Small steel yards and repair shops cut plate where it lies. A fixed cutting table can't go there, and a hand-held torch wanders. They need a motor-driven carriage that carries one oxy-acetylene torch along a portable rail laid on the plate. One person carries it to the job. With one hand that person steadies it, halts it, and turns the cutting oxygen on and off, while the other hand sets the torch. It must push freely by hand to the start of a cut, then hold its speed and tow its own hoses and cord. Now and then it also runs on bare plate, freehand or round a centre on the shop's 10 mm radius bars.

It works among sparks, slag and radiant heat. It is a middle-priced tool: cost matters, but it must be repairable for years. Processes and suppliers are open.

| Need | Target or limit |
|---|---|
| Volume | 400 a year |
| Plate | 3 to 100 mm thick |
| Travel speed | 150 to 1,000 mm/min, stepless, both ways |
| Cut on one rail length | at least 1.3 m; lengths must join |
| Rail length | at most 2 m |
| Sideways wander of the torch | within ±0.5 mm |
| Torch setting across the rail | at least 80 mm |
| Torch height setting | at least 30 mm, 15 of it fine |
| Bevel | 0 to 45° |
| Torch setting holds | 20 N downward; 3 N m about the bevel axis |
| Carriage without rail | at most 12 kg, 500 mm long |
| Supply | 100 V AC, at most 50 W |
| Oxygen | up to 7 bar, M16 × 1.5 union |
| Acetylene | up to 0.5 bar, M16 × 1.5 left-hand union |
| Cutting tips | three-seat, gas-mixing, 30° cone |

The designer's answer:

**What the carriage must resist**

The carriage may weigh 12 kg, and comes to about 11.9 with its counterweight, or 117 N. With steel wheels on steel at a friction of 0.2, it can pull at most 0.2 × 117 = 23.4 N before the wheels slip. On a 31 mm tread radius that is about 0.73 N m. I size the gears for 65 N, or 2 N m, so slipping wheels protect them. The torch side must take 20 N downward and 3 N m about the bevel axis.

**Three points on three ribs**

A four-wheeled box would rock whenever the rail lies on uneven plate. Two driven wheels and a trailing foot always sit down. The foot hangs under the end of a pistol grip, so the grip is also the rear leg.

The rail is a 3.04 mm steel web with three ribs, 4 wide and 3 high. The wheels straddle the outer ribs, 100 apart, and the foot's roller straddles the middle one. The grooves are 4.6 wide, which leaves ±0.3 mm of play. The torch stands 2 mm from the axle line, so yaw hardly moves it sideways. An aluminium rail would be lighter but softens sooner beside the flame. In the steel web, 88 holes of 28 mm save 1.3 kg.

On bare plate the carriage runs on its flanges. Wheels and roller both sink 3.5 mm, so it stays level. It then runs 67/62, or 8%, faster than the dial says.

**From 6,500 rpm to five**

A 25 W permanent-magnet motor reverses when its leads are swapped, and its back-EMF gives the controller a speed signal. At 6,500 rpm it needs about 1,200:1. Spur gears would take four or five stages and could roll back on a slope. Two worms do it in 30:1 and 40:1. 6,500 / 1,200 × π × 62 gives 1,055 mm/min, and 150 mm/min needs 924 rpm.

The second worm's lead angle is 3.2°, so it holds at any friction above 0.056, and I fit no brake. At 15% overall efficiency, slipping the wheels takes 0.73 / (1,200 × 0.15) = 0.0041 N m from a motor that gives 0.037. The worms are hardened and polished and the wheels are bronze. At 2 N m the axle's wheel carries 2 / 0.020 = 100 N on teeth 10 wide.

**Letting go of the worms**

Locked worms can't be pushed, so the last worm wheel runs free on the axle until a keyed sleeve engages it. A flat friction face under the 64 N spring would carry only 64 × 0.15 × 0.015 = 0.14 N m. I use 48 pointed face teeth. At 0.73 N m they push back with at most 28 N. At the full 2 N m they push with 76 N, and there the spring relies on friction in the flanks. An eccentric pin draws the sleeve back 2 mm, passes centre and rests with the teeth 0.65 mm apart. A sprung ball holds the lever at both ends.

**Placing the flame**

A 20 mm stainless bar with a cut rack slides across the rail by 100 mm, and a wing screw locks it. With 20 N at full reach, 161 mm beyond its holder, it bends 0.02 mm.

For height, a second rack would sink unless locked. An M8 screw holds by itself and gives 20 mm at 1.25 per turn. The torch slides 20 more in its clamp. The bevel axis lies 21 mm above the tip, so 45° shifts the tip only 15 mm sideways.

At full reach the torch side would tip a carriage without a counterweight: I estimate that 13 N on the height knob lifts the far wheel. The knob is then 121 mm outside the line from near wheel to foot, so the margin is only 13 × 0.121 = 1.6 N m, while the 20 N ask for 2.4 and the bevel's moment for 3. A hand on the grip would hold it, but a lit torch must not hang on that. So a steel weight of 1.3 kg sits on a 10 mm bar in the radius socket, 163 mm inside that line. It adds 1.3 × 9.81 × 0.163 = 2.1 N m and its bar 0.1, which makes 3.8. At full bevel some 0.9 kg of torch and holder lean about 40 mm farther out and take 0.4, which leaves 3.4 N m. With the torch drawn in, I estimate that 4.9 N m hold the near wheel down, and the weight takes 0.7 of them.

The socket's wing screw enters a groove in the bar, so the bar can't creep out. For circles the weight slides over onto the radius bar.

**Gas under the thumb**

A cock inside the grip would bring the hoses across the hand. Instead a brass distributor sits on the motor housing, and a thumb rocker works its cock through a 2.5 mm rod. Two needle valves set the preheat gases. The cock's narrowest way, a slot of 6 mm² along its plug, has 3 times the area of a 1.6 mm tip bore. Its PTFE seat is pressed on by 40 N, against 0.7 × (44.2 − 7.1) = 26 N from 7 bar.

**Air in, sparks out**

The fan draws air through a stainless mesh with 0.5 mm openings, over the controller and motor, and out through side slots. A phenolic duct takes the mains wires past the fan, and a phenolic guard keeps wires off the commutator. Pulling the trigger opens a microswitch and halts the travel. A centre-off toggle on the grip sets the direction.

**How 400 a year are made**

Gear case, motor housing and handle halves are sand cast in A356. Die-casting tools would be spread over too few pieces, and milling such hollow shapes from solid wastes metal. Casting asks for 1.5° of draft and machining stock on the joint faces. Shafts, wheels, counterweight and valve pieces are turned; the rail web, shield and valve base are laser cut. The fan is printed in PA12.

Motor, brushes, bearings, seals, switches, unions, hoses and tips are bought.

**Putting it together and keeping it going**

The worm shaft goes into the case first. The axle follows from the far side with its 42.1 mm worm wheel and clutch, through a 43 mm bore that the bearing carrier closes. The motor is built and wired in its open housing, then joined to the case. Controller, handle, wheels, torch slide, counterweight and gas parts follow.

Brushes change from outside. The cock's nipple unscrews to reach its seat. The torch lifts out upward through its opened clamp. Its hoses are about 430 long, against an estimated 415 needed at full reach and full bevel; before release that must be tried, with the torch raised too.

**Check against the brief**

- Volume: the processes suit 400 a year. Price: not costed, which must be done before release.
- Plate 3 to 100 mm: to be tested with each tip.
- Speed: met, up to 1,055 mm/min; steadiness at 150 is to be tested.
- Cut length: met, 1,800 − 40 − 272 = 1,488 mm with the foot still on the rail. Tongues and notches join the lengths.
- Rail length: met, 1,812 mm with its tongue.
- Wander: the grooves and the axle's 0.2 mm of end float allow ±0.4 mm; the welded rail's straightness is to be tested. At a joint the tongue's play adds 0.25, and ±0.65 misses the ±0.5, so the tongue must fit closer.
- Across: met, 100 mm. Height: met, 40 mm, 20 of it fine. Bevel: met, 0 to 45°.
- 20 N downward: the screw holds the height and the torch's clamp is to be tested. On the height knob at full reach the load takes 20 × 0.121 = 2.4 N m of the 3.4 that hold the far wheel down at full bevel, so by this estimate the carriage doesn't tip. On the torch's head at full bevel it acts 193 mm out and takes 3.9, so there it tips: the weight must sit some 60 mm farther out on a longer bar. Before release a tipping test must confirm it with the torch at full reach and full bevel, and drawn in.
- 3 N m about the bevel axis: the clamp is to be tested. At full reach and full bevel the carriage has 3.4 N m against tipping, by estimate. That is only 0.4 to spare, so the same tipping test must cover this moment, both ways.
- Mass: 15.5 kg with one rail, about 11.9 without, of which the counterweight and its bar are 1.4. That is only 0.1 under the 12 kg limit, so the carriage is to be weighed with them. Length: met on the rail, about 425 mm, or just under 500 with the clutch out. With the foot swivelled back as well it is 513, a miss, so the clutch lever must lose 20 mm.
- Supply: met at rated load, 100 V × 0.45 A = 45 VA. But the controller lets the motor take up to 90 V × 0.8 A = 72 W, over the 50, so its current limit must come down.
- Gas unions and tip seat: met, M16 × 1.5, left-hand for acetylene, and a 30° cone. Tightness at 7 and 0.5 bar: to be tested on every distributor.
- Towing hoses and cord: to be tested, with less than 23 N available, as the foot carries part of the weight.
- Bare plate and circles: the swivelling foot and the 10 mm socket allow both, but the two wheels share one axle, so one must scrub on a curve; to be tested.
- Pushing by hand: the clutch frees the axle; the force is to be measured.
- Heat: a 1.9 mm stainless shield faces the flame; how hot it gets behind it must be found on a long cut.

Other weak spots: at the lowest height only 10 mm of the lift post is still in its bush, so its play there needs measuring, and the bevel's wing screw can't make a full turn above the plate until it gets shorter wings. The worm wheels have no throat and must bed in, under load before delivery.

design.py (build123d, millimetres) builds the pieces and their assembly, and ends with product, the parts list, where each made piece names the folder of its shop programs. Part 1 of 4:

FILE: design.py
"""Portable oxy-fuel cutting carriage with a pistol grip, on its perforated rail.

The rail runs along x and the axle lies over x = 0. What belongs to the sloping body is drawn in the body's
frame: u (X) up the motor's axis, y across, v (Z) square to both, with the origin in the middle of the axle.
"""
import functools
import math
from collections import namedtuple

from build123d import *


# Rail
RAIL_LENGTH, RAIL_START, RAIL_T = 1800, -410, 3.04
RAIL_HOLE_D, RAIL_PITCH, RAIL_ROWS, RAIL_FIRST_HOLE = 28, 40, 50, 44
RAIL_EDGE = 0.3  # chamfer on the upper rims of the holes and on the ends, which the hand meets
RIB_W, RIB_H = 4, 3
RAIL_TONGUE, TONGUE_PLAY = (12, 16), 0.25  # joins the next length
WHEEL_SPAN = 100
RAIL_TOP = RAIL_T + RIB_H

# Wheels and axle
TREAD_D, WHEEL_D, GROOVE_W = 62, 67, 4.6  # the tread is knurled
GROOVE_FLARE = 1.3  # leads wheels and roller onto the ribs
WHEEL_IN, WHEEL_OUT, HUB_D = 44.5, 57, 17
DISC_Y = WHEEL_SPAN / 2 + GROOVE_W / 2
DISC_SCREWS, DISC_SCREW_R = (40, 160, 280), 16
AXLE_Z = RAIL_TOP + TREAD_D / 2
AXLE_BEARING_Y, HUB_Y, AXLE_SEAL_Y = 27, 35, 36  # each nut (12 N m) clamps disc, hub and inner ring against a shoulder of the axle
AXLE_END_Y, AXLE_THREAD_Y, AXLE_FLOAT = 67.5, 56.8, 0.2
CARRIER_Y, CARRIER_T, CARRIER_BORE, CARRIER_D, CARRIER_RING_Y = 39.5, 4.5, 43, 63, 32  # the axle goes in through this bore with its worm wheel and clutch
CARRIER_SCREWS, CARRIER_SCREW_R = (60, 180, 300), 26
WHEEL_KEY, WHEEL_KEY_Y = (3, 14), 44

# Two worm stages, 30:1 and 40:1
Stage = namedtuple("Stage", "module teeth worm_d width")
FIRST, SECOND = Stage(0.8, 30, 10, 6), Stage(1, 40, 18, 10)
BACKLASH, PRESSURE_ANGLE = 0.12, 20
PRESS, RING_PRESS = 0.02, 0.009  # interference of dowels, and of the turning rings (k5) of the fast bearings, which have C3 clearance


def lead_angle(stage):
    return math.degrees(math.asin(stage.module / stage.worm_d))


def lead(stage):
    return math.pi * stage.module / math.cos(math.radians(lead_angle(stage)))


def pitch_d(stage):
    return stage.teeth * lead(stage) / math.pi


SLOPE, MOTOR_V = 30, 18
LAY_U = (pitch_d(SECOND) + SECOND.worm_d) / 2
LAY_Y = -(pitch_d(FIRST) + FIRST.worm_d) / 2
LAY_BEARINGS_V, CAP_SEAT_V, WHEEL_PIN_V = (-24, 27), -28, 23.5
CAP_THREAD, SHIM = (28, 1), 0.3  # the shim is picked to leave the lay shaft 0.05 of end float

# Clutch
DOGS, DOG_R, DOG_ANGLE, DOG_TIP = 48, (13.5, 17), 60, 0.6  # pointed face teeth, which fall in within 2 mm of travel; their tips stand DOG_TIP over the pitch plane
WORM_WHEEL_Y, JOURNAL_D, SLEEVE_BORE = (-24.3, LAY_Y + SECOND.width / 2), 15, 17
DOG_Y = WORM_WHEEL_Y[1] + 2  # the teeth's pitch plane
CLUTCH_Y, ECCENTRIC, CLUTCH_SWING, PIN_PLAY = 8, 2.5, 110, 0.5  # the pin passes centre, and leaves the teeth 0.65 apart
ECCENTRIC_PIN = (3, 10)  # hardened: the sleeve's flange runs on it while the clutch is out
SLEEVE_END_Y, SPRING_SEAT_Y = 12, 24.5
CLUTCH_KEY, CLUTCH_KEY_Y = (4, 18), 2
CLUTCH_SPRING = dict(wire=1.7, outer=24.5, active_coils=2.25, free_length=32.5, fitted_length=SPRING_SEAT_Y - SLEEVE_END_Y)  # 64 N, which holds the teeth in under 2 N m
SPINDLE_D, SPINDLE_TOP_D, LEVER_V, LEVER_LENGTH = 12, 16, 154, 126
STOP_PIN, CROSS_PIN, CROSS_PIN_V = (8, 24), (6, 24), 95  # each end of the cross pin meets the stop pin
SPINDLE_GROOVE_V, SPINDLE_RING_V = 60, 80
SPINDLE_SCREW_Y, SPINDLE_SPOT_D = 23, 9  # a milled spot face sets how far the retaining screw reaches into the spindle's groove
DETENT_V, DETENT_BALL, DIMPLE_D = 70, 4.5, 4  # a sprung ball holds the lever at both ends

# Gear case and motor housing
DRAFT, STOCK, BLEND = 1.5, 2.5, 3
JOINT_U, FLANGE_SIZE, FLANGE_SEAT_U = 66, (78, 102), 75
FLANGE_SCREWS = [(y, MOTOR_V + v) for y in (-30, 30) for v in (-44, 44)]
NOSE_U, TOWER_V, TOWER_HALF, CASE_HALF = -14, 90, 25, 38
SHIELD_Y, SHIELD_T, SHIELD_PILOT_D, SHIELD_SCREW = 41, 1.9, 34, (53, -19)
SHIELD_Z = 6  # clears the plate when the wheels run on it
PLUG_AT, PLUG_SEAT_Y, PLUG_WASHER = (37, 25), -36.5, (16.2, 22, 1.5)
RADIUS_SOCKET, RADIUS_BAR_D = (16.5, 19, 79), 10
WEIGHT_D, WEIGHT_Y, WEIGHT_GROOVE = 64, (84, 138), (8, 6)  # the counterweight reaches no farther out than the cross bar when that is drawn in
FIELD_D, FIELD_U, STACK_U, COVER_D, COVER_T = 62, (131, 171), (134, 166), 70, 4
HOUSING_SIZE, ROOT_U, SPINE_START, SPINE_V, PAD_V = (80, 74), 209, 112, 56, -21
VENTS_U, VENT_W, VENT_SAW_D, VENT_SAW_AT = (114, 121.5, 129), 3.5, 100, (72, 50)
BRUSH_U, BRUSH_SEAT_Y, COMMUTATOR_D = 186, 36, 22
MOTOR_BEARINGS_U, WORM_BEARINGS_U, WORM_SEAL_U = (101, 197), (46, 61), 71
WORM_FLOAT, BEARING_SPRING = 0.1, (14, 18.8, 0.8)  # the standing rings slide in their seats, and a wave spring takes up the armature's play
GUARD_D, GUARD_WALL, GUARD_U = 32, 1.5, (172, 195.5)  # keeps the wires off the commutator
DUCT_D, DUCT_WALL, DUCT_U, DUCT_AT = 10, 1.5, (104, 172), (28.45, -5.7)  # takes the mains wires past fan, vents and field, in the housing's far lower corner
FAN_D, FAN_U = 56, (109, 124)
INLET_U, INLET_V = 91, 70
FUSE_AT = (92, -4)  # far side
EARTH_V, FIELD_SCREW_U, WIRE_HOLE_V, WIRE_HOLE_D = -16, 150, 41, 11
NAMEPLATE, NAMEPLATE_AT, NAMEPLATE_Y = (58, 16, 0.76), (122, -7), -41
FIN_HALF, FIN_SCREWS = 9, [(101, -49), (114, -56.5)]
TONGUE_U, TONGUE_V, TONGUE_HALF = 223, (-13, 13), 5

# Speed controller
CONTROL_U, CONTROL_D, CONTROL_BORE, CONTROL_H, CONTROL_ROOF = 182, 60, 53, 48, 4
CONTROL_SLOTS, CONTROL_SLOT_W, CONTROL_WINDOWS = (9, 17.5, 26), 4.5, (-70, 50, 170)
CONTROL_SAW_D, CONTROL_SAW_R, CONTROL_SLOT_SPAN = 20, 35, 74
CONTROL_SCREW_Y, CONTROL_PORT_D, SCREEN_PRESS = 17, 22, 0.2
LID_T, LID_SPIGOT, LID_SCREWS = 3, 6, (65, 245)
LID_V = PAD_V - CONTROL_H - LID_T
BOARD_D, BOARD_T, BOARD_SCREW_R, SPACER_H = 51, 1.6, 20, 10
BOARD_PLUGS, POT_PADS = dict(mains=(3, 17.5), motor=(3, -17.5)), [(-21.8, y) for y in (4.2, 0, -4.2)]
PLUG_PITCH = dict(mains=7.92, motor=5)  # JST VH and JST NV, so that neither plug goes on the other's header
BOARD_V = LID_V + LID_T + LID_SPIGOT + SPACER_H
DIAL_D, DIAL_H, DIAL_DISH, DIAL_NOTCH, DIAL_SWING, DIAL_TICKS = 66, 13, 7, -115, 300, 11
DIAL_INDEX, INDEX_DOT = -90, (1.5, 0.3)  # the dots that the dial and the bevel scale are read against

# Handle: side outline (u, v, corner radius)
HANDLE_HALF, HANDLE_WALL, HANDLE_EDGE, HANDLE_END_Z = 14, 4.5, 5.5, 43
HANDLE_TOP_Z = 165
HANDLE = [(195, 56), (216.5, 56, 7), (242.5, 7.8, 16), (285, -16.7, 6.5), (273, -29, 10), (272.5, -55, 60), (289, -102, 70),
          (290.5, -131, 12), (270, -168), (255, -155), (254, -120, 40), (243, -64, 60), (237, -42, 14), (219, -18, 10), (195, -17)]
HANDLE_ROOM = [(200, 48), (214.5, 48, 3), (239, 3.5, 18), (270, -14.3, 3), (267.5, -29, 10), (268, -56, 50), (284, -103, 8),
               (282, -108, 2.6), (273, -106, 3), (259, -98, 3), (252, -70, 3), (258, -65, 3), (258, -31, 3), (247, -25, 4),
               (229, -11, 4), (227.5, 12, 5), (220, 20, 4), (200, 22)]
HANDLE_SCREWS = [(216.5, -6), (216.5, 6.5), (264, -113), (271, -136)]
SCREW_SEATS_Y, END_BOSS_R = [-HANDLE_HALF] * 3 + [-HANDLE_HALF - 1], 6.5  # the foot's screw sits in a boss
GRIP_AT, GRIP_PITCH, GRIP_SLANT = (251.5, -64), 3.3, 12
GRIP_SPANS = [(-64, -105), (-63, -105), (-62, -106), (-62, -126), (-61, -127), (-62, -126), (-88, -125)]  # each groove from v to v
TOGGLE_X = 228.5
TRIGGER_AT, TRIGGER_T, TRIGGER_SWING, TRIGGER_BACK = (240, -38), 7.94, 10, 246.5
TRIGGER_SPRING, TRIGGER_SPRING_V = dict(wire=0.45, outer=4, active_coils=14, free_length=21, fitted_length=14.5), -26.2  # 5 N at the finger when the switch trips
SWITCH_AT, SWITCH_SIZE, PLUNGER_V = (251.5, -51), (10, 6.4, 20), -46

# Guide foot
FOOT_X, FOOT_TRAIL, ROLLER_D, ROLLER_FLANGE_D, ROLLER_W = 295.5, 23, 20, 25, 10
ROLLER_Z, FORK_TOP, FORK_HALF = RAIL_TOP + ROLLER_D / 2, 27, 9
SOCKET_Z, FOOT_LOCK_Z = 35, 39
STEM_D, STEM_GROOVE_D, TANG_HALF = 8, 7, 6
KEEPER_X, KEEPER_Z = 4.15, 45.5  # a pin in a second groove keeps the stem in while it swivels

# Gas distributor, drawn about the axis of the cutting-oxygen cock
COCK_AT, COCK_D, PEDESTAL_HALF, BLOCK_HALF = (148, 80), 10, 14, 28
BASE_T, BASE_SCREWS_U, BLOCK_SCREW_Y = 4.76, (118, 188), 8
INLET_ANGLE, INLET_FACE, INLET_Y = 110, 27, 12
OUTLET_ANGLE, OUTLET_FACE = 65, 31
NEEDLE_V, NEEDLE_SPLAY, NEEDLE_FACE, NEEDLE_SEAT, NEEDLE_PITCH = 14, 25, 10, 15, 0.75
SPIGOT, OUTLET_H, INLET_H = 5.5, 18, 13
COCK_SEAT_D, COCK_SEAT_TOP, SEAT_RING_Z, COCK_WAY_D, COCK_NIPPLE_THREAD = 7.5, 12, 8.7, 3, (10, 1)
SEAT_SPRING = dict(wire=1, outer=6.8, active_coils=5, free_length=14.5, fitted_length=10)  # 40 N, against 26 N at most from 7 bar
THUMB_AT, THUMB_Y, THUMB_ARM, THUMB_TILT, THUMB_SWING = (244, -24), (-40, -19), (19, -129), -13, 38
THUMB_STOP, THUMB_PIN = (7.5, 60), (4, 10)
VALVE_ARM, LEVER_T, ROD_D, ROD_Y = (13, -105), 6, 2.5, -43.5

# Cross feed, lift, bevel and torch
BAR_AT, BAR_D, BAR_Y, CROSS_RANGE = (-42, 59), 20, (-50, 113.5), (-26, 74)
RACK_MODULE, PINION_TEETH, RACK_PITCH_R, PINION_Y = 0.8, 18, 8.2, 33
PINION_U = BAR_AT[0] + RACK_PITCH_R + RACK_MODULE * PINION_TEETH / 2
HOLDER_Y, HOLDER_V, HOLDER_EAR, KEY_SCREW_Y, BAR_LOCK_Y = (-24, 46), (43.5, 78.5), (-23, 22.5), -12, 8
HOLDER_SCREWS = [(y, v) for y in (-16.5, 16.5) for v in (38.5, 83.5)]
PINION_V, KEYWAY, BLOCK_PIN_Y = (52, 66), (5.1, 3), -67
KNOB_D, KNOB_H, KNOB_T, KNOB_STEM_D, KNOB_SQUARE, KNOB_LOBES, CROSS_KNOB_V = 44, 31, 12, 15, 7, 6, 101
SHAFT_SQUARE, LIFT_FLOAT = KNOB_SQUARE - 0.1, 0.15  # the shafts' squares slip into the knobs; end play of the lift screw in its bush
TORCH_X, TORCH_Y, BEVEL_Z = -2, -111, 31
BLOCK_SIZE, BLOCK_SCREW_AT, GUIDE_Y = (23, 72.5, 28), -58, -86
POST_D, POST_H, BUSH_H, LIFT_RANGE, LIFT_PITCH = 13, 40, 11, (-8, 12), 1.25
TEE_W, TEE_R, SPIGOT_D, TEE_SCREW_Z = 24, 10, 12, -13.5
SCALE_D, SCALE_T, BEVEL_SWING, SCALE_STEP = 26, 6, 45, 15
SCALE_PIN, SCALE_PIN_R = (4, 8), 9.5
SLEEVE_D, SLEEVE_Z, CLAMP_AT, CLAMP_HALF, SLIT = 32, (15, 56), (22.5, 47), 8, 1.5
CLAMP_SEAT_Y, CLAMP_SEAT_D = -CLAMP_HALF - 0.5, 12  # a milled pad under the wing screw's head
TORCH_D, TORCH_HEAD_D, TORCH_Z, TORCH_SLIDE = 24, 34, (49, 87, 118), 60
TORCH_PORTS, TORCH_PORT_R, TIP_Z = dict(fuel=-10, cutting=110, preheat=230), 10, 10

BODY = Location((0, 0, AXLE_Z), (0, -SLOPE, 0))
X, Y, Z = Vector(1, 0, 0), Vector(0, 1, 0), Vector(0, 0, 1)
UP = (Align.CENTER, Align.CENTER, Align.MIN)
DOWN = (Align.CENTER, Align.CENTER, Align.MAX)
COARSE = {2: 0.4, 3: 0.5, 4: 0.7, 5: 0.8, 6: 1, 8: 1.25, 10: 1.5, 12: 1.75}


# ---------------------------------------------------------------- Places

def polar(r, angle, about=(0, 0)):
    return about[0] + r * math.cos(math.radians(angle)), about[1] + r * math.sin(math.radians(angle))


def radial(angle):
    return Vector(*polar(1, angle), 0)


def side_way(angle):
    """The direction at this angle from X in the XZ plane."""
    x, z = polar(1, angle)
    return Vector(x, 0, z)


def side_point(point, y=0):
    return Vector(point[0], y, point[1])


def at(origin, axis=Z, x=None):
    """A place whose Z is the axis."""
    return Plane(origin, x_dir=x or (Y if abs(Vector(axis).X) > 0.99 else (X - axis * axis.X)), z_dir=axis).location


def on_body(origin, axis=Z, x=None):
    return BODY * at(origin, axis, x)


def from_body(point):
    return (BODY * Pos(point)).position


def body_way(way):
    return Vector(way).rotate(Axis.Y, -SLOPE)


def to_body(x, z):
    """(u, v) of the place (x, z)."""
    point = (BODY.inverse() * Pos(x, 0, z)).position
    return point.X, point.Z


LIFT_X, _, BAR_Z = from_body(side_point(BAR_AT))
BLOCK_TOP = BAR_Z + BLOCK_SIZE[2] / 2


# ---------------------------------------------------------------- Sketches

def outline(points, plane=Plane.XY):
    """A closed outline through points (x, y), or (x, y, radius) at a rounded corner."""
    corners = []
    for before, point, after in zip(points[-1:] + points[:-1], points, points[1:] + points[:1]):
        here = Vector(*point[:2])
        back, on = (Vector(*before[:2]) - here).normalized(), (Vector(*after[:2]) - here).normalized()
        if len(point) < 3 or not point[2]:
            corners.append([here])
            continue
        half = math.radians(back.get_angle(on)) / 2
        reach, rise = point[2] / math.tan(half), point[2] / math.sin(half) - point[2]
        corners.append([here + back * reach, here + (back + on).normalized() * rise, here + on * reach])
    edges = []
    for corner, following in zip(corners, corners[1:] + corners[:1]):
        if len(corner) == 3:
            edges.append(Edge.make_three_point_arc(*corner))
        if (following[0] - corner[-1]).length > 1e-6:
            edges.append(Edge.make_line(corner[-1], following[0]))
    return plane * Face(Wire(edges))


def side(y=0):
    """The plane of a side view, at this y."""
    return Plane.XZ.offset(-y)


def rounded_box(x0, y0, x1, y1, radius=0):
    return [(x0, y0, radius), (x1, y0, radius), (x1, y1, radius), (x0, y1, radius)]


def profile(start, outside, inside=(), edge=0.4):
    """Half section (r, z) of a turned piece. From z = start each row (diameter, z) runs on to its z; two diameters make a cone.
    Corners are chamfered by edge as lead-ins, but for those of narrow grooves."""
    def run(rows):
        points, z = [], start
        for d, end in rows:
            first, last = d if isinstance(d, tuple) else (d, d)
            points += [p for p in ((first / 2, z), (last / 2, end)) if p not in points[-1:]]
            z = end
        return points

    ring = run(outside) + run(inside or [(0, outside[-1][1])])[::-1]
    points = [Vector(*p) for p in ring]
    count = len(points)
    turn = [(points[k] - points[k - 1]).normalized().cross((points[(k + 1) % count] - points[k]).normalized()).Z for k in range(count)]
    result = []
    for k, here in enumerate(points):
        back, on = points[k - 1] - here, points[(k + 1) % count] - here
        groove = any(turn[(k + s) % count] < -0.99 > turn[(k + 2 * s) % count] and turn[(k + 2 * s) % count] < -0.99
                     and abs(points[(k + s) % count].Y - points[(k + 2 * s) % count].Y) < 3 for s in (-1, 1))
        size = math.floor(min(edge, 0.4 * back.length, 0.4 * on.length) * 10 + 1e-6) / 10
        if turn[k] > 0.99 and here.X > 0 and size >= 0.2 and not groove:
            result += [tuple(here + way.normalized() * size)[:2] for way in (back, on)]
        elif abs(turn[k]) > 1e-9:
            result.append(ring[k])
    return result


def half_section(points):
    return outline(points, Plane.XZ)


def arc_slot(radius, start, end, width, about=(0, 0), plane=Plane.XY):
    with BuildSketch(plane) as slot:
        SlotArc(Edge.make_three_point_arc(*(polar(radius, a, about) for a in (start, (start + end) / 2, end))), width)
    return slot.sketch


def gear_outline(module, teeth, helix=0):
    """Involute teeth, with one tooth on +X."""
    slant = math.cos(math.radians(helix))
    pressure = math.atan(math.tan(math.radians(PRESSURE_ANGLE)) / slant)
    pitch = module * teeth / slant / 2
    base, tip, root = pitch * math.cos(pressure), pitch + module, pitch - 1.25 * module
    foot = max(base, root)

    def half_tooth(r):
        angle = math.acos(base / r)
        return math.degrees(math.pi / 2 / teeth - BACKLASH / 2 / pitch + math.tan(pressure) - pressure - math.tan(angle) + angle)

    edges = []
    for k in range(teeth):
        middle, step = k * 360 / teeth, 360 / teeth
        for way in (-1, 1):
            edges.append(Edge.make_three_point_arc(*(polar(r, middle + way * half_tooth(r)) for r in (foot, (foot + tip) / 2, tip))))
            if foot > root:
                edges.append(Edge.make_line(*(polar(r, middle + way * half_tooth(foot)) for r in (root, foot))))
        edges.append(Edge.make_line(*(polar(tip, middle + way * half_tooth(tip)) for way in (-1, 1))))
        edges.append(Edge.make_line(polar(root, middle + half_tooth(foot)), polar(root, middle + step - half_tooth(foot))))
    return Face(Wire(edges))


# ---------------------------------------------------------------- Features

# kind: "drill", "flat" (flat-bottomed), "ream", "bore" (a flat-bottomed seat) or "tap"; sink: the countersink's diameter
Bore = namedtuple("Bore", "kind at along d depth pitch sink", defaults=(None, 0))


def thread_pitch(hole):
    return hole.pitch or COARSE[hole.d]


def pilot(hole):
    """Diameter and depth of the drill that goes first."""
    if hole.kind == "tap":
        return round(hole.d - thread_pitch(hole) + 0.01, 1), hole.depth + 2.2 * thread_pitch(hole)
    return (round(hole.d - (0.2 if hole.d < 13 else 0.5), 1), hole.depth + 0.6) if hole.kind == "ream" else (hole.d, hole.depth)


def flat_bottomed(hole):
    return hole.kind in ("flat", "bore") or hole.kind == "tap" and hole.d > 14


def holes(bores):
    """Cuts these holes from the part that is being built."""
    for hole in bores:
        d, depth = pilot(hole)
        point = 0 if flat_bottomed(hole) else d / 2 / math.tan(math.radians(59))
        sink = hole.sink or (hole.d + 0.8) * (hole.kind in ("ream", "bore"))
        mouth = [(sink / 2, 0), (hole.d / 2, (sink - hole.d) / 2)] if sink > hole.d else [(hole.d / 2, 0)]
        floor = [(d / 2, hole.depth), (d / 2, depth)] if depth > hole.depth else []
        with Locations(at(hole.at, Vector(hole.along).normalized())):
            add(Solid.revolve(half_section([(0, 0), *mouth, (hole.d / 2, hole.depth), *floor, (0, depth + point)]), 360, Axis.Z), mode=Mode.SUBTRACT)


def slab(points, half, edge=0):
    """A cast form: a side outline, drafted from the parting at y = 0 to both sides, with rounded edges."""
    with BuildPart() as form:
        extrude(outline(points, side()), half, dir=-Y, taper=DRAFT)
        if edge:
            fillet(form.faces().sort_by(Axis.Y)[0].edges(), edge)
        mirror(about=Plane.XZ)
    return form.part


def drafted_section(size, top_r, bottom_r, u):
    """The near half of a rounded cross section about the motor's axis, drafted from the parting."""
    y, v = size[0] / 2, size[1] / 2
    lean = y * math.tan(math.radians(DRAFT))
    points = [(0, -v), (0, v), (-y, v - lean, top_r), (-y, lean - v, bottom_r)]
    return outline(points, Plane.YZ.shift_origin((0, 0, MOTOR_V)).offset(u))


def flange(u0, u1):
    with BuildPart() as form:
        extrude(drafted_section(FLANGE_SIZE, 8, 8, u0), u1 - u0, dir=X)
        add(slab(rounded_box(u0, -50, u1, 90), 45), mode=Mode.INTERSECT)
        mirror(about=Plane.XZ)
    return form.part


def blend(casting, form):
    """Adds the near half of a form to the casting, with a fillet round its foot."""
    add(form - beyond((0, 0, 0), Y, 900))
    fillet([edge for edge in casting.edges(Select.NEW) if edge.center().Y < -0.1], BLEND)


def boss(point, r, y0, y1):
    """A drafted round boss that stands from y0 out to y1."""
    return Solid.make_cone(r + abs(y1 - y0) * math.tan(math.radians(2)), r, abs(y1 - y0), Plane(side_point(point, y0), z_dir=Y * (y1 - y0)))


def rod(start, way, d, length):
    return Solid.make_cylinder(d / 2, length, Plane(start, z_dir=way))


def beyond(origin, way, size=400):
    """All that lies past a machined face."""
    return Solid.make_box(size, size, size, Plane(origin, z_dir=way)).moved(Pos(-(Plane(origin, z_dir=way).x_dir + Plane(origin, z_dir=way).y_dir) * size / 2))


def worm_groove(stage, turns):
    """Turns of a right-hand worm's groove, whose middle lies on +X at z = 0."""
    root, top = stage.worm_d / 2 - 1.25 * stage.module, stage.worm_d / 2 + stage.module + 0.2
    half = lambda r: lead(stage) / 4 + (r - stage.worm_d / 2) * math.tan(math.radians(PRESSURE_ANGLE))
    section = half_section([(root, -half(root)), (top, -half(top)), (top, half(top)), (root, half(root))])
    turn = Solid.sweep(section, Edge.make_helix(lead(stage), lead(stage), stage.worm_d / 2), is_frenet=True)
    return [turn.moved(Pos(0, 0, k * lead(stage))) for k in range(-turns, turns)]


def wheel_teeth(stage):
    """The toothed rim of a worm wheel, about z = 0."""
    # The hob passes straight through, so the rim has no throat; the bronze beds in on the polished worm
    twist = math.degrees(stage.width * math.tan(math.radians(lead_angle(stage))) / (pitch_d(stage) / 2))
    face = gear_outline(stage.module, stage.teeth, lead_angle(stage)).rotate(Axis.Z, -twist / 2).moved(Pos(0, 0, -stage.width / 2))
    return Solid.extrude_linear_with_rotation(face, (0, 0, 0), (0, 0, stage.width), twist)


def dog_root(r):
    """How far the face teeth's root lies under their pitch plane at this radius."""
    return math.pi * r / DOGS / 2 / math.tan(math.radians(DOG_ANGLE / 2))


def flutes(count, d, cutter, depth):
    """Centres of the scallops round a knob."""
    return [polar(d / 2 + cutter / 2 - depth, k * 360 / count) for k in range(count)]


def square_end(size, z0, z1):
    """Mills the end of the shaft that is being built to a square."""
    with BuildSketch(Plane.XY.offset(z0)) as waste:
        Rectangle(30, 30)
        Rectangle(size, size, mode=Mode.SUBTRACT)
    extrude(waste.sketch, z1 - z0, mode=Mode.SUBTRACT)


# ---------------------------------------------------------------- Rail

RAIL_HOLES = [(x, y) for x in range(RAIL_FIRST_HOLE, RAIL_LENGTH - RAIL_HOLE_D, RAIL_PITCH) for y in (-RAIL_ROWS / 2, RAIL_ROWS / 2)]


def rail_blank():
    half, (reach, width) = (WHEEL_SPAN + RIB_W) / 2, RAIL_TONGUE
    with BuildPart() as web:
        with BuildSketch():
            add(outline([(0, -half), (RAIL_LENGTH, -half), (RAIL_LENGTH, -width / 2), (RAIL_LENGTH + reach, -width / 2, 2),
                         (RAIL_LENGTH + reach, width / 2, 2), (RAIL_LENGTH, width / 2), (RAIL_LENGTH, half), (0, half),
                         (0, width / 2 + TONGUE_PLAY), (reach + 0.5, width / 2 + TONGUE_PLAY, 2), (reach + 0.5, -width / 2 - TONGUE_PLAY, 2), (0, -width / 2 - TONGUE_PLAY)]))
            with Locations(*RAIL_HOLES):
                Circle(RAIL_HOLE_D / 2, mode=Mode.SUBTRACT)
        extrude(amount=RAIL_T)
    return web.part


def make_rail_web():
    with BuildPart() as web:
        add(rail_blank())
        chamfer([edge for edge in web.faces().sort_by(Axis.Z)[-1].edges() if edge.length < RAIL_LENGTH / 2], RAIL_EDGE)  # the long edges lie under the ribs
    return web.part


def make_rail_rib():
    with BuildPart() as rib:
        Box(RAIL_LENGTH, RIB_W, RIB_H, align=(Align.MIN, Align.CENTER, Align.MIN))
    return rib.part


# ---------------------------------------------------------------- Gear case

CROSS_PIN_WAY = radial(CLUTCH_SWING / 2)
CLUTCH_STOP = (0, CLUTCH_Y - (STOP_PIN[0] + CROSS_PIN[0]) / 2 / CROSS_PIN_WAY.X)
CARRIER_SCREWS_AT = [polar(CARRIER_SCREW_R, a) for a in CARRIER_SCREWS]
CASE_HOLES = dict(
    joint=[Bore("bore", (JOINT_U, 0, MOTOR_V), -X, COVER_D + 0.3, COVER_T), Bore("bore", (JOINT_U - COVER_T, 0, MOTOR_V), -X, FIELD_D, 12, sink=FIELD_D + 2),
           *[Bore("tap", (JOINT_U, y, v), -X, 5, 11) for y, v in FLANGE_SCREWS]],
    nose=[*[Bore("tap", (NOSE_U, y, v), X, 5, 8.5) for y, v in HOLDER_SCREWS]],
    top=[Bore("ream", (0, CLUTCH_Y, TOWER_V), -Z, SPINDLE_D, 70), Bore("ream", (*CLUTCH_STOP, TOWER_V), -Z, STOP_PIN[0] - PRESS, 15.5),
         Bore("tap", (*RADIUS_SOCKET[:2], TOWER_V), -Z, 5, 9)],
    bottom=[Bore("flat", (LAY_U, LAY_Y, CAP_SEAT_V - 6), Z, 35, 6), Bore("tap", (LAY_U, LAY_Y, CAP_SEAT_V), Z, CAP_THREAD[0], 13, CAP_THREAD[1]),
            Bore("bore", (LAY_U, LAY_Y, LAY_BEARINGS_V[1] - 1.5), Z, 22, 8.5, sink=24.4), Bore("flat", (LAY_U, LAY_Y, LAY_BEARINGS_V[1] + 7), Z, 16, 1.5)],
    near=[Bore("tap", side_point(SHIELD_SCREW, -SHIELD_Y), Y, 4, 7), Bore("flat", side_point(PLUG_AT, PLUG_SEAT_Y - 3), Y, 38, 3),
          Bore("tap", side_point(PLUG_AT, PLUG_SEAT_Y), Y, 16, 5.6, 1),
          Bore("bore", -Y * (SHIELD_Y + SHIELD_T), Y, 28, SHIELD_Y + SHIELD_T - AXLE_BEARING_Y), Bore("flat", -Y * AXLE_BEARING_Y, Y, 24, 4)],
    far=[Bore("flat", (0, TOWER_HALF, SPINDLE_GROOVE_V), -Y, SPINDLE_SPOT_D, TOWER_HALF - SPINDLE_SCREW_Y), Bore("tap", (0, SPINDLE_SCREW_Y, SPINDLE_GROOVE_V), -Y, 4, 12),
         Bore("tap", (0, TOWER_HALF, DETENT_V), -Y, 8, 15.5),
         Bore("drill", (RADIUS_SOCKET[0], TOWER_HALF, RADIUS_SOCKET[2]), -Y, RADIUS_BAR_D, 30),  # takes the counterweight's bar, or the radius bar for circles
         Bore("bore", Y * CARRIER_Y, -Y, CARRIER_BORE, 19, sink=CARRIER_BORE + 1.6), *[Bore("tap", side_point(p, CARRIER_Y), -Y, 4, 9.5) for p in CARRIER_SCREWS_AT]])


@functools.cache
def gear_case_casting():
    with BuildPart() as casting:
        add(slab([(90, -35), (90, 49), (-1, 49, 10), (-29, 10, 25), (-29, -27.2, 29)], CASE_HALF, 6))
        split(bisect_by=Plane.XZ)
        blend(casting, slab([(NOSE_U - STOCK, 15), (70, 15), (70, 63), (20, TOWER_V + STOCK, 12), (NOSE_U - STOCK, TOWER_V + STOCK, 6)], TOWER_HALF, 5))
        far_half = casting.part.mirror(Plane.XZ)
        blend(casting, boss((0, 0), 21, -30, -SHIELD_Y - SHIELD_T - 1.5))
        add(far_half)
        split(bisect_by=Plane.YZ.offset(60), keep=Keep.BOTTOM)
        add([boss((0, 0), 27, 24, CARRIER_Y + 1.5), *[boss(p, 5.5, 0, CARRIER_Y + 1.5) for p in CARRIER_SCREWS_AT]])
        add(flange(57, JOINT_U + STOCK))
        add(boss(SHIELD_SCREW, 6, -30, -SHIELD_Y - 1.5))
    return casting.part


@functools.cache
def gear_case_core():
    with BuildPart() as core:
        add(slab([(30, -23.5), (30, 23.5), (-23.5, 23.5, 23), (-23.5, -23.5, 23)], 25, 3))
        add(slab([(17.5, -27, 5), (52, -27, 5), (52, 43, 5), (13, 43, 5), (13, 14, 5), (17.5, 7, 5)], 33, 3))
        extrude(outline([(4, -34), (58, -34), (58, -16), (17.5, -16, 3)], side(-40)), 42, dir=Y, taper=DRAFT, mode=Mode.SUBTRACT)
        add(slab([(11, 20), (51, 20), (51, 66, 6), (11, 69, 6)], 19, 4))
        add(rod((46, 0, MOTOR_V), X, FIELD_D - 4, 60))
        extrude(outline(rounded_box(4, LAY_BEARINGS_V[1] - 1.5, 44, 76, 5), side(-40)), 37, dir=Y, taper=DRAFT, mode=Mode.SUBTRACT)
        add([boss((0, 0), 25, 40, 25.5), *[boss(p, 5.5, 40, 25.5) for p in CARRIER_SCREWS_AT]], mode=Mode.SUBTRACT)
    return core.part


def make_gear_case():
    with BuildPart() as case:
        add(gear_case_casting())
        add(gear_case_core(), mode=Mode.SUBTRACT)
        add([beyond((JOINT_U, 0, 0), X), beyond((0, 0, TOWER_V), Z)], mode=Mode.SUBTRACT)
        extrude(outline(rounded_box(NOSE_U - 10, 32, NOSE_U, 100), side()), 30, both=True, mode=Mode.SUBTRACT)
        add([beyond(-Y * SHIELD_Y, -Y) - rod((0, 0, 0), -Y, SHIELD_PILOT_D, SHIELD_Y + SHIELD_T), beyond(Y * CARRIER_Y, Y)], mode=Mode.SUBTRACT)
        for group in CASE_HOLES.values():
            holes(group)
    return case.part


BEARING_CARRIER = profile(25, [(CARRIER_BORE - 0.03, CARRIER_RING_Y - 1.35), (CARRIER_BORE - 3.3, CARRIER_RING_Y + 1.35), (CARRIER_BORE - 0.03, CARRIER_Y), (CARRIER_D, CARRIER_Y + CARRIER_T)],
                          [(25, AXLE_BEARING_Y - AXLE_FLOAT), (28, CARRIER_Y + CARRIER_T)], edge=0.5)
CARRIER_HOLES = [Bore("drill", (u, -v, CARRIER_Y + CARRIER_T), -Z, 4.5, CARRIER_T + 0.5, sink=9.2) for u, v in CARRIER_SCREWS_AT]


def make_bearing_carrier():
    """Closes the gear case's far side, and holds the axle's far bearing and seal. Z is y.."""
    with BuildPart() as carrier:
        revolve(half_section(BEARING_CARRIER), Axis.Z)
        holes(CARRIER_HOLES)
    return carrier.part


WEIGHT_BAR = profile(-4.5, [(RADIUS_BAR_D - 0.04, RADIUS_SOCKET[1] - WEIGHT_GROOVE[1] / 2), (WEIGHT_GROOVE[0], RADIUS_SOCKET[1] + WEIGHT_GROOVE[1] / 2),
                            (RADIUS_BAR_D - 0.04, WEIGHT_Y[1])], edge=0.5)


def make_weight_bar():
    """The socket's wing screw enters its groove. Z is y."""
    with BuildPart() as bar:
        revolve(half_section(WEIGHT_BAR), Axis.Z)
    return bar.part


COUNTERWEIGHT = profile(WEIGHT_Y[0], [(WEIGHT_D, WEIGHT_Y[1])], [(RADIUS_BAR_D, WEIGHT_Y[1])], edge=1.5)
WEIGHT_HOLES = [Bore("drill", (0, -WEIGHT_D / 2, sum(WEIGHT_Y) / 2), Y, 6.6, 16), Bore("tap", (0, 16 - WEIGHT_D / 2, sum(WEIGHT_Y) / 2), Y, 6, (WEIGHT_D - RADIUS_BAR_D) / 2 - 16)]


def make_counterweight():
    """Keeps the carriage from tipping towards the torch. Z is y."""
    with BuildPart() as weight:
        revolve(half_section(COUNTERWEIGHT), Axis.Z)
        holes(WEIGHT_HOLES)
    return weight.part


# ---------------------------------------------------------------- Motor housing

HOUSING_HOLES = dict(
    joint=[Bore("bore", (JOINT_U, 0, MOTOR_V), X, FIELD_D, FIELD_U[1] - JOINT_U, sink=FIELD_D + 1.6),
           Bore("bore", (MOTOR_BEARINGS_U[1] - 1.5, 0, MOTOR_V), X, 19, 7.5 + BEARING_SPRING[2], sink=21), Bore("flat", (MOTOR_BEARINGS_U[1] + 6 + BEARING_SPRING[2], 0, MOTOR_V), X, 13, 0.7),
           *[Bore("drill", (JOINT_U, y, v), X, 5.5, 11) for y, v in FLANGE_SCREWS]],
    rear=[Bore("drill", (ROOT_U, 0, WIRE_HOLE_V), -X, WIRE_HOLE_D, 16), *[Bore("flat", (FLANGE_SEAT_U + 4, y, v), -X, 11, 4) for y, v in FLANGE_SCREWS]],
    top=[Bore("tap", (INLET_U, 0, INLET_V), -Z, 18, 26, 1), *[Bore("tap", (u, 0, SPINE_V), -Z, 5, 11) for u in BASE_SCREWS_U],
         Bore("tap", (FIELD_SCREW_U, 0, SPINE_V), -Z, 5, 11), Bore("flat", (INLET_U, 0, EARTH_V + 5.5), -Z, 12, 5.5)],
    bottom=[Bore("drill", (CONTROL_U, 0, PAD_V), Z, CONTROL_PORT_D, 12), *[Bore("tap", (CONTROL_U, y, PAD_V), Z, 4, 12.5) for y in (-CONTROL_SCREW_Y, CONTROL_SCREW_Y)]],
    near=[*[Bore("tap", side_point(p, -FIN_HALF), Y, 5, 20) for p in FIN_SCREWS], *[Bore("drill", side_point(p, -TONGUE_HALF), Y, 4.2, 11) for p in HANDLE_SCREWS[:2]]],
    far=[Bore("tap", side_point(FUSE_AT, HOUSING_SIZE[0] / 2), -Y, 12, 10, 1)],
    earth=[Bore("tap", (INLET_U, 0, EARTH_V), -Z, 4, 8)])
for name, way in (("near", Y), ("far", -Y)):
    HOUSING_HOLES[name] += [Bore("flat", Vector(BRUSH_U, 0, MOTOR_V) - way * HOUSING_SIZE[0] / 2, way, 17, HOUSING_SIZE[0] / 2 - BRUSH_SEAT_Y),
                            Bore("ream", Vector(BRUSH_U, 0, MOTOR_V) - way * BRUSH_SEAT_Y, way, 12, 9)]


@functools.cache
def motor_housing_casting():
    with BuildPart() as casting:
        extrude(drafted_section(HOUSING_SIZE, 19, 7, 40), 173, dir=X)
        add(slab(rounded_box(30, -50, ROOT_U - 1.5, 90), 45), mode=Mode.INTERSECT)
        fillet([e for e in casting.edges() if e.bounding_box().min.X > 200 and e.center().Y < -1], 5)
        blend(casting, slab([(60, 45), (113.5, 45), (104, INLET_V + STOCK, 8), (60, INLET_V + STOCK)], 17, 6))
        blend(casting, slab([(60, -14), (60, -30), (70.5, -30), (77, -43.5, 4), (123, -70, 5), (123, -14)], FIN_HALF, 2))
        split(bisect_by=Plane.YZ.offset(73))
        mirror(about=Plane.XZ)
        add(flange(JOINT_U - STOCK, FLANGE_SEAT_U + 1.5))
        add(slab([(100, 50), (199, 50), (199, PAD_V + 4), (ROOT_U + STOCK, PAD_V + 4, 4), (ROOT_U + STOCK, SPINE_V + 2, 7), (100, SPINE_V + 2)], 15, 3))
        add(slab(rounded_box(157, PAD_V - STOCK, 205, -10, 4), 25, 3))
        add(slab(rounded_box(204, TONGUE_V[0] - 2, TONGUE_U + 2, TONGUE_V[1] + 2, 3), TONGUE_HALF + 2))
        extrude(outline(rounded_box(NAMEPLATE_AT[0] - 31, NAMEPLATE_AT[1] - 10, NAMEPLATE_AT[0] + 31, NAMEPLATE_AT[1] + 10, 2), side(-33)), -33 - NAMEPLATE_Y, dir=-Y, taper=2)
    return casting.part


@functools.cache
def motor_housing_core():
    with BuildPart() as core:
        extrude(drafted_section((67, 59), 13, 5, 80), 120, dir=X)
        add(slab(rounded_box(82, -50, MOTOR_BEARINGS_U[1] - 1, 90), 45), mode=Mode.INTERSECT)
        mirror(about=Plane.XZ)
        add(rod((26, 0, MOTOR_V), X, FIELD_D - 4, 60))
        for way in (-1, 1):
            extrude(outline(rounded_box(FIELD_U[0] + 2, MOTOR_V - 10, 205, MOTOR_V + 10, 4), side(way * 35)), 6, dir=-Y * way, taper=10, mode=Mode.SUBTRACT)
    return core.part


def make_motor_housing():
    with BuildPart() as housing:
        add(motor_housing_casting())
        add(motor_housing_core(), mode=Mode.SUBTRACT)
        add([beyond((JOINT_U, 0, 0), -X), beyond((0, 0, INLET_V), Z)], mode=Mode.SUBTRACT)
        for box in ((SPINE_START, SPINE_V, 230, 70), (150, PAD_V - 10, 230, PAD_V)):
            extrude(outline(rounded_box(*box), side()), 30, both=True, mode=Mode.SUBTRACT)
        tongue = Solid.make_box(TONGUE_U - ROOT_U, 2 * TONGUE_HALF, TONGUE_V[1] - TONGUE_V[0], Plane((ROOT_U, -TONGUE_HALF, TONGUE_V[0])))
        add(beyond((ROOT_U, 0, 0), X) - tongue, mode=Mode.SUBTRACT)
        add([rod((u - VENT_W / 2, way * VENT_SAW_AT[0], VENT_SAW_AT[1]), X, VENT_SAW_D, VENT_W) for u in VENTS_U for way in (-1, 1)], mode=Mode.SUBTRACT)
        for group in HOUSING_HOLES.values():
            holes(group)
    return housing.part


def make_nameplate():
    with BuildPart() as plate:
        with BuildSketch():
            RectangleRounded(*NAMEPLATE[:2], 1)
        extrude(amount=NAMEPLATE[2])
    return plate.part


def make_heat_shield():
    screw = from_body(side_point(SHIELD_SCREW))
    with BuildPart() as shield:
        with BuildSketch():
            add(outline([(-24, SHIELD_Z, 4), (99, SHIELD_Z, 2), (40.5, 103.5, 2), (-30, 63, 8), (-30, 20, 8)]))
            with Locations((0, AXLE_Z)):
                Circle(SHIELD_PILOT_D / 2 + 0.15, mode=Mode.SUBTRACT)
            with Locations((screw.X, screw.Z)):
                Circle(4.5 / 2, mode=Mode.SUBTRACT)
        extrude(amount=SHIELD_T)
    return shield.part


# ---------------------------------------------------------------- Handle

# Pockets in the joint face of each half: outline and depth
HANDLE_POCKETS = dict(
    tongue=(rounded_box(ROOT_U - 8, TONGUE_V[0] - 1.5, TONGUE_U + 1.5, TONGUE_V[1] + 1.5, 3.5), TONGUE_HALF),
    trigger=(rounded_box(220, -84, TRIGGER_BACK, -28, 2.5), TRIGGER_T / 2 + 0.2),
    switch=(rounded_box(SWITCH_AT[0] - 9, SWITCH_AT[1] - 10.2, SWITCH_AT[0] + 12, SWITCH_AT[1] + 10.2, 2.5), SWITCH_SIZE[1] / 2 + 0.05),
    toggle=([(*to_body(TOGGLE_X + x, HANDLE_TOP_Z + z), 2.5) for x, z in ((-3.1, -12), (3.1, -12), (3.1, 6), (-3.1, 6))], 3.1),
    foot=([(*to_body(FOOT_X + x, z), 2.5) for x, z in ((-5.6, 36), (13.1, 36), (13.1, 62), (-5.6, 62))], TANG_HALF))
SWITCH_PINS = [(SWITCH_AT[0] + 2.5, SWITCH_AT[1] + v) for v in (-4.75, 4.75)]


def handle_holes(way):
    """The holes of the near half (way -1) and the far half (way 1), from the joint face and from outside."""
    inside = [Bore("ream", side_point(TRIGGER_AT, way * HANDLE_POCKETS["trigger"][1]), Y * way, 3 - PRESS * way, 4.5)]
    inside += [Bore("ream", side_point(p, way * HANDLE_POCKETS["switch"][1]), Y * way, 2.5 - PRESS * way, 3.5) for p in SWITCH_PINS]
    if way > 0:
        return inside + [Bore("tap", side_point(p), Y, 4, 15.5) for p in HANDLE_SCREWS], []
    return inside, [*[Bore("drill", side_point(p, y), Y, 4.5, 1 - y, sink=9.2) for p, y in zip(HANDLE_SCREWS, SCREW_SEATS_Y)],
                    Bore("tap", side_point(THUMB_AT, THUMB_Y[1]), Y, 5, 9.5), Bore("ream", side_point(polar(*THUMB_STOP, THUMB_AT), THUMB_Y[1]), Y, THUMB_PIN[0] - PRESS, 6.5)]


def grip_grooves():
    return [[(GRIP_AT[0] + k * GRIP_PITCH + (GRIP_AT[1] - v) * math.tan(math.radians(GRIP_SLANT)), v) for v in span] for k, span in enumerate(GRIP_SPANS)]


def handle_core(way):
    with BuildPart() as core:
        extrude(outline(HANDLE_ROOM, side(-way * 1.5)), HANDLE_HALF - HANDLE_WALL + 1.5, dir=Y * way, taper=2)
        fillet(core.faces().sort_by(Axis.Y)[-(way > 0)].edges(), 2)
    return core.part


@functools.cache
def handle_casting(way):
    """One half, with stock on its joint face, its root and its end."""
    end = [to_body(x, HANDLE_END_Z - 2) for x in (250, 340)]
    with BuildPart() as casting:
        extrude(outline(HANDLE, side(-way * 1.5)), HANDLE_HALF + 1.5, dir=Y * way, taper=DRAFT)
        fillet(casting.faces().sort_by(Axis.Y)[-(way > 0)].edges(), HANDLE_EDGE)
        extrude(outline([(ROOT_U - 2, 70), (ROOT_U - 2, end[0][1]), *end, (320, 70)], side(-way * 2)), 20, dir=Y * way, taper=DRAFT, mode=Mode.INTERSECT)
        add(handle_core(way), mode=Mode.SUBTRACT)
        if way < 0:
            blend(casting, boss(THUMB_AT, 11.5, -10.5, THUMB_Y[1] - 1.5))
            add(boss(HANDLE_SCREWS[3], END_BOSS_R, -10.5, SCREW_SEATS_Y[3]))
    return casting.part


def make_handle(way):
    with BuildPart() as half:
        add(handle_casting(way))
        add([beyond((0, 0, 0), -Y * way, 800), beyond((ROOT_U, 0, 0), -X), beyond((0, THUMB_Y[1], 0), -Y, 800),
             beyond(side_point(to_body(FOOT_X, HANDLE_END_Z)), -side_way(90 - SLOPE))], mode=Mode.SUBTRACT)
        for points, depth in HANDLE_POCKETS.values():
            extrude(outline(points, side()), depth, dir=Y * way, mode=Mode.SUBTRACT)
        for start, end in grip_grooves():
            with BuildSketch(side(way * HANDLE_HALF)):
                with Locations(start):
                    SlotCenterPoint((Vector(end) - Vector(start)) / 2, Vector(end) - Vector(start), 1.6)
            extrude(amount=0.7, both=True, mode=Mode.SUBTRACT)
        for group in handle_holes(way):
            holes(group)
    return half.part


def make_near_handle():
    return make_handle(-1)


def make_far_handle():
    return make_handle(1)


# ---------------------------------------------------------------- Axle, wheels and clutch (Z is y)

AXLE_CLIP, AXLE_STEP_Y = (14.3, 18.7, 1), HUB_Y - 0.5  # DIN 471 for 15
AXLE = profile(-AXLE_END_Y, [((6.8, 8), 0.6 - AXLE_END_Y), (8, -AXLE_THREAD_Y), (6.3, 2 - AXLE_THREAD_Y), (9.98, -AXLE_STEP_Y), (12, -AXLE_BEARING_Y),
                             (JOURNAL_D - 0.04, WORM_WHEEL_Y[0] - 1.1), (AXLE_CLIP[0], WORM_WHEEL_Y[0]), (JOURNAL_D - 0.04, WORM_WHEEL_Y[1] + 0.1),
                             (SLEEVE_BORE - 0.04, SPRING_SEAT_Y - 5), (20.6, SPRING_SEAT_Y), (24, 26.5), (16, AXLE_BEARING_Y), (12, AXLE_STEP_Y),
                             (9.98, AXLE_THREAD_Y - 2), (6.3, AXLE_THREAD_Y), (8, AXLE_END_Y - 0.6), ((8, 6.8), AXLE_END_Y)], edge=0.3)
# Key seats: middle, width, length, height of the floor
AXLE_KEYSEATS = [(-WHEEL_KEY_Y, *WHEEL_KEY, 3.2), (CLUTCH_KEY_Y, *CLUTCH_KEY, 6), (WHEEL_KEY_Y, *WHEEL_KEY, 3.2)]


def make_axle():
    with BuildPart() as axle:
        revolve(half_section(AXLE), Axis.Z)
        for middle, width, length, floor in AXLE_KEYSEATS:
            with BuildSketch(Plane((floor, 0, middle), x_dir=Z, z_dir=X)):
                SlotOverall(length, width)
            extrude(amount=5, mode=Mode.SUBTRACT)
    return axle.part


def keyway(width, to, z0, z1):
    extrude(outline(rounded_box(0, -width / 2, to, width / 2), Plane.XY.offset(z0)), z1 - z0, dir=Z, mode=Mode.SUBTRACT)


FLARE_D = WHEEL_D - 2 * GROOVE_FLARE
DRIVE_WHEEL = profile(HUB_Y, [(HUB_D, WHEEL_IN), (WHEEL_D, DISC_Y - GROOVE_W - GROOVE_FLARE), ((WHEEL_D, FLARE_D), DISC_Y - GROOVE_W), (TREAD_D, DISC_Y)], [(10, DISC_Y)])
WHEEL_HOLES = [Bore("tap", (*polar(DISC_SCREW_R, a), DISC_Y), -Z, 4, 10) for a in DISC_SCREWS]
WHEEL_KEYWAY = (WHEEL_KEY[0], 6.4)


def make_drive_wheel():
    with BuildPart() as wheel:
        revolve(half_section(DRIVE_WHEEL), Axis.Z)
        keyway(*WHEEL_KEYWAY, HUB_Y, DISC_Y)
        holes(WHEEL_HOLES)
    return wheel.part


WHEEL_DISC = profile(DISC_Y, [((FLARE_D, WHEEL_D), DISC_Y + GROOVE_FLARE), (WHEEL_D, WHEEL_OUT)], [(10.2, WHEEL_OUT)], edge=0.6)
DISC_HOLES = [Bore("drill", (*polar(DISC_SCREW_R, a), WHEEL_OUT), -Z, 4.5, 6) for a in DISC_SCREWS]


def make_wheel_disc():
    with BuildPart() as disc:
        revolve(half_section(WHEEL_DISC), Axis.Z)
        holes(DISC_HOLES)
    return disc.part


def wheel_blank(stage, before, after, inside):
    """A worm wheel before its teeth are cut: the rows before and after the rim, and those of its bore."""
    start = before[0] if before else -stage.width / 2
    return profile(start, [*before[1:], (pitch_d(stage) + 2 * stage.module, stage.width / 2), *after], inside, edge=0.3)


def worm_wheel(stage, blank):
    with BuildPart() as wheel:
        revolve(half_section(blank), Axis.Z)
        add(rod((0, 0, -stage.width / 2), Z, 2 * pitch_d(stage), stage.width) - rod((0, 0, -stage.width), Z, pitch_d(stage) - 4, 2 * stage.width), mode=Mode.SUBTRACT)
        add(wheel_teeth(stage) - rod((0, 0, -stage.width), Z, pitch_d(stage) - 5, 2 * stage.width))
    return wheel.part


def cut_dogs(first, pitch_z, way):
    """Cuts the V gaps of face teeth that point this way along Z, the first at this angle. Their roots slope, so that the flanks bear over their whole length."""
    sections = []
    for r in (DOG_R[0] - 1, DOG_R[1] + 1):
        half = (dog_root(r) + 1) * math.tan(math.radians(DOG_ANGLE / 2))
        sections.append(Wire.make_polygon([(r, 0, pitch_z - way * dog_root(r)), (r, half, pitch_z + way), (r, -half, pitch_z + way)]))
    gap = Solid.make_loft(sections, ruled=True)
    with Locations(Rot(0, 0, first)):
        with PolarLocations(0, DOGS):
            add(gap, mode=Mode.SUBTRACT)


WHEEL_DOGS_TOP = DOG_Y + DOG_TIP - LAY_Y
AXLE_WHEEL = wheel_blank(SECOND, [WORM_WHEEL_Y[0] - LAY_Y, (21, -SECOND.width / 2)], [(2 * DOG_R[1], WHEEL_DOGS_TOP)], [(JOURNAL_D, SECOND.width / 2), (2 * DOG_R[0], WHEEL_DOGS_TOP)])


def make_axle_worm_wheel():
    """Free on the axle."""
    with BuildPart() as wheel:
        add(worm_wheel(SECOND, AXLE_WHEEL))
        cut_dogs(0, DOG_Y - LAY_Y, 1)
    return wheel.part

SLEEVE_BORE_Y, SLEEVE_KEYWAY = DOG_Y + 2, (CLUTCH_KEY[0] + 0.1, 10.3)
CLUTCH_SLEEVE = profile(DOG_Y - DOG_TIP, [(2 * DOG_R[1], CLUTCH_Y - 9), (24, CLUTCH_Y + 1.5 + PIN_PLAY), (31, SLEEVE_END_Y)], [(2 * DOG_R[0], SLEEVE_BORE_Y), (SLEEVE_BORE, SLEEVE_END_Y)], edge=0.3)


def make_clutch_sleeve():
    with BuildPart() as sleeve:
        revolve(half_section(CLUTCH_SLEEVE), Axis.Z)
        cut_dogs(180 / DOGS, DOG_Y, -1)
        keyway(*SLEEVE_KEYWAY, SLEEVE_BORE_Y, SLEEVE_END_Y)
    return sleeve.part


def coil(wire, outer, fitted_length, **_):
    with BuildPart() as spring:
        Cylinder(outer / 2, fitted_length, align=UP)
        Cylinder(outer / 2 - wire, fitted_length, align=UP, mode=Mode.SUBTRACT)
    return spring.part


def make_clutch_spring():
    return coil(**CLUTCH_SPRING)


SPINDLE_FOOT_V, SPINDLE_TOP_V = 16.1, LEVER_V + 12
CLUTCH_SPINDLE = profile(SPINDLE_FOOT_V, [(SPINDLE_D - 0.04, SPINDLE_GROOVE_V - 2.1), (9, SPINDLE_GROOVE_V + 2.1), (SPINDLE_D - 0.04, SPINDLE_RING_V - 1), (9.6, SPINDLE_RING_V + 1),
                                          (SPINDLE_D - 0.04, TOWER_V), (SPINDLE_TOP_D, SPINDLE_TOP_V)])
SPINDLE_HOLES = [Bore("ream", (-ECCENTRIC, 0, SPINDLE_FOOT_V), Z, ECCENTRIC_PIN[0] - PRESS, 7, sink=3.2),
                 Bore("ream", CROSS_PIN_WAY * SPINDLE_TOP_D / 2 + Z * CROSS_PIN_V, -CROSS_PIN_WAY, CROSS_PIN[0] - PRESS, SPINDLE_TOP_D + 2, sink=2),
                 Bore("ream", (0, -SPINDLE_TOP_D / 2, LEVER_V), Y, 12, SPINDLE_TOP_D + 2, sink=2), Bore("tap", (0, 0, SPINDLE_TOP_V), -Z, 6, 11),
                 *[Bore("drill", radial(a) * SPINDLE_D / 2 + Z * DETENT_V, -radial(a), 1.5, 2, sink=DIMPLE_D) for a in (90, 90 + CLUTCH_SWING)]]


def make_clutch_spindle():
    with BuildPart() as spindle:
        revolve(half_section(CLUTCH_SPINDLE), Axis.Z)
        holes(SPINDLE_HOLES)
    return spindle.part


DETENT_FACE, DETENT_SEAT = SPINDLE_D / 2 + 0.3, (SPINDLE_D - DIMPLE_D) / 2 + DETENT_BALL / math.sqrt(2)  # from the spindle's axis


def make_detent():
    with BuildPart() as detent:
        revolve(half_section(profile(DETENT_FACE, [(8, DETENT_FACE + 16)], [(DETENT_BALL + 0.05, DETENT_FACE + 5), (0, DETENT_FACE + 16)], edge=0.5)), Axis.Z)
        add(hexagon(4, DETENT_FACE + 13, DETENT_FACE + 16), mode=Mode.SUBTRACT)
    return detent.part


def make_detent_ball():
    with BuildPart() as ball:
        Sphere(DETENT_BALL / 2)
    return ball.part


LEVER_D, LEVER_END_R = 12.7, 3
CLUTCH_LEVER = [*profile(-SPINDLE_TOP_D / 2, [(11.97, SPINDLE_TOP_D / 2), (LEVER_D, 10)])[:-4], (LEVER_D / 2, LEVER_LENGTH, LEVER_END_R), (0, LEVER_LENGTH), (0, -SPINDLE_TOP_D / 2)]


def make_clutch_lever():
    with BuildPart() as lever:
        revolve(half_section(CLUTCH_LEVER), Axis.Z)
    return lever.part


# ---------------------------------------------------------------- Worm stages

LAY_WORM_V, INPUT_WORM_U, COUPLING = (-9, 9), (-8, 8), (3, 53, 61)
LAY_SHAFT = profile(LAY_BEARINGS_V[0], [(8, LAY_BEARINGS_V[0] + 7), (12, LAY_WORM_V[0]), (SECOND.worm_d + 2 * SECOND.module, LAY_WORM_V[1]),
                                        (12, MOTOR_V - FIRST.width / 2), (8, LAY_BEARINGS_V[1] + 7)], edge=0.3)
LAY_SHAFT_HOLES = [Bore("ream", (0, -4, WHEEL_PIN_V), Y, 2.5 - PRESS, 9, sink=2)]


def make_lay_shaft():
    with BuildPart() as shaft:
        revolve(half_section(LAY_SHAFT), Axis.Z)
        for turn in worm_groove(SECOND, 4):
            add(turn, mode=Mode.SUBTRACT)
        holes(LAY_SHAFT_HOLES)
    return shaft.part


LAY_WHEEL = wheel_blank(FIRST, [], [(14, 8), (12, LAY_BEARINGS_V[1] - MOTOR_V)], [(8, LAY_BEARINGS_V[1] - MOTOR_V)])
LAY_WHEEL_HOLES = [Bore("ream", (7, 0, WHEEL_PIN_V - MOTOR_V), -X, 2.5 - PRESS, 15, sink=2)]


def make_lay_worm_wheel():
    with BuildPart() as wheel:
        add(worm_wheel(FIRST, LAY_WHEEL))
        holes(LAY_WHEEL_HOLES)
    return wheel.part


INPUT_CLIP, WORM_CLIP = WORM_BEARINGS_U[1] + 7 - LAY_U, (7.6, 10.6, 0.8)  # DIN 471 for 8
INPUT_WORM = profile(INPUT_WORM_U[0], [(FIRST.worm_d + 2 * FIRST.module, INPUT_WORM_U[1]), (7.6, 13), (11.6, WORM_BEARINGS_U[0] - LAY_U),
                                       (8 + RING_PRESS, INPUT_CLIP), (7.6, INPUT_CLIP + 0.85), (8 + RING_PRESS, COUPLING[2])], edge=0.3)


def make_input_worm():
    """Z is u, from the middle of the worm."""
    with BuildPart() as worm:
        revolve(half_section(INPUT_WORM), Axis.Z)
        for turn in worm_groove(FIRST, 4):
            add(turn & rod((0, 0, -12), Z, 20, 22), mode=Mode.SUBTRACT)
        with Locations((0, 0, COUPLING[1])):
            Box(10, COUPLING[0], 10, align=UP, mode=Mode.SUBTRACT)
    return worm.part


O_RING_U = 57.6
GEAR_COVER = profile(WORM_BEARINGS_U[0], [(30, 54), (FIELD_D - 0.04, O_RING_U - 1.35), (58.7, O_RING_U + 1.35), (FIELD_D - 0.04, JOINT_U - COVER_T), (COVER_D, JOINT_U),
                                          (FIELD_D - 0.04, 72), (34, MOTOR_BEARINGS_U[0] + 8)],
                     [(22, WORM_BEARINGS_U[0] + 7), (18, WORM_BEARINGS_U[1] - WORM_FLOAT), (22, 80), (23, MOTOR_BEARINGS_U[0]), (26, MOTOR_BEARINGS_U[0] + 8)], edge=0.6)


def make_gear_cover():
    """Closes the gear case, centres the motor housing on it, and carries the worm and the armature's front. Z is u."""
    with BuildPart() as cover:
        revolve(half_section(GEAR_COVER), Axis.Z)
    return cover.part


BEARING_CAP = profile(CAP_SEAT_V - 3, [(34, CAP_SEAT_V), (CAP_THREAD[0] - 1.4, CAP_SEAT_V + 1.8), (CAP_THREAD[0], LAY_BEARINGS_V[0] + 7)],
                      [(0, LAY_BEARINGS_V[0] - 1.5), (16, LAY_BEARINGS_V[0] - SHIM), (22, LAY_BEARINGS_V[0] + 7)], edge=0.6)
CAP_HOLES = [Bore("drill", (x, 0, CAP_SEAT_V - 3), Z, 3, 2.5) for x in (-11, 11)]


def make_bearing_cap():
    with BuildPart() as cap:
        revolve(half_section(BEARING_CAP), Axis.Z)
        holes(CAP_HOLES)
    return cap.part


GREASE_PLUG = profile(-5.5, [(16, -1.5), (14.6, 0), (37, 2.7)], edge=0.5)
PLUG_SLOT = (2, 1.3)


def slot_head(width, depth, top):
    with Locations((0, 0, top)):
        Box(60, width, depth, align=DOWN, mode=Mode.SUBTRACT)
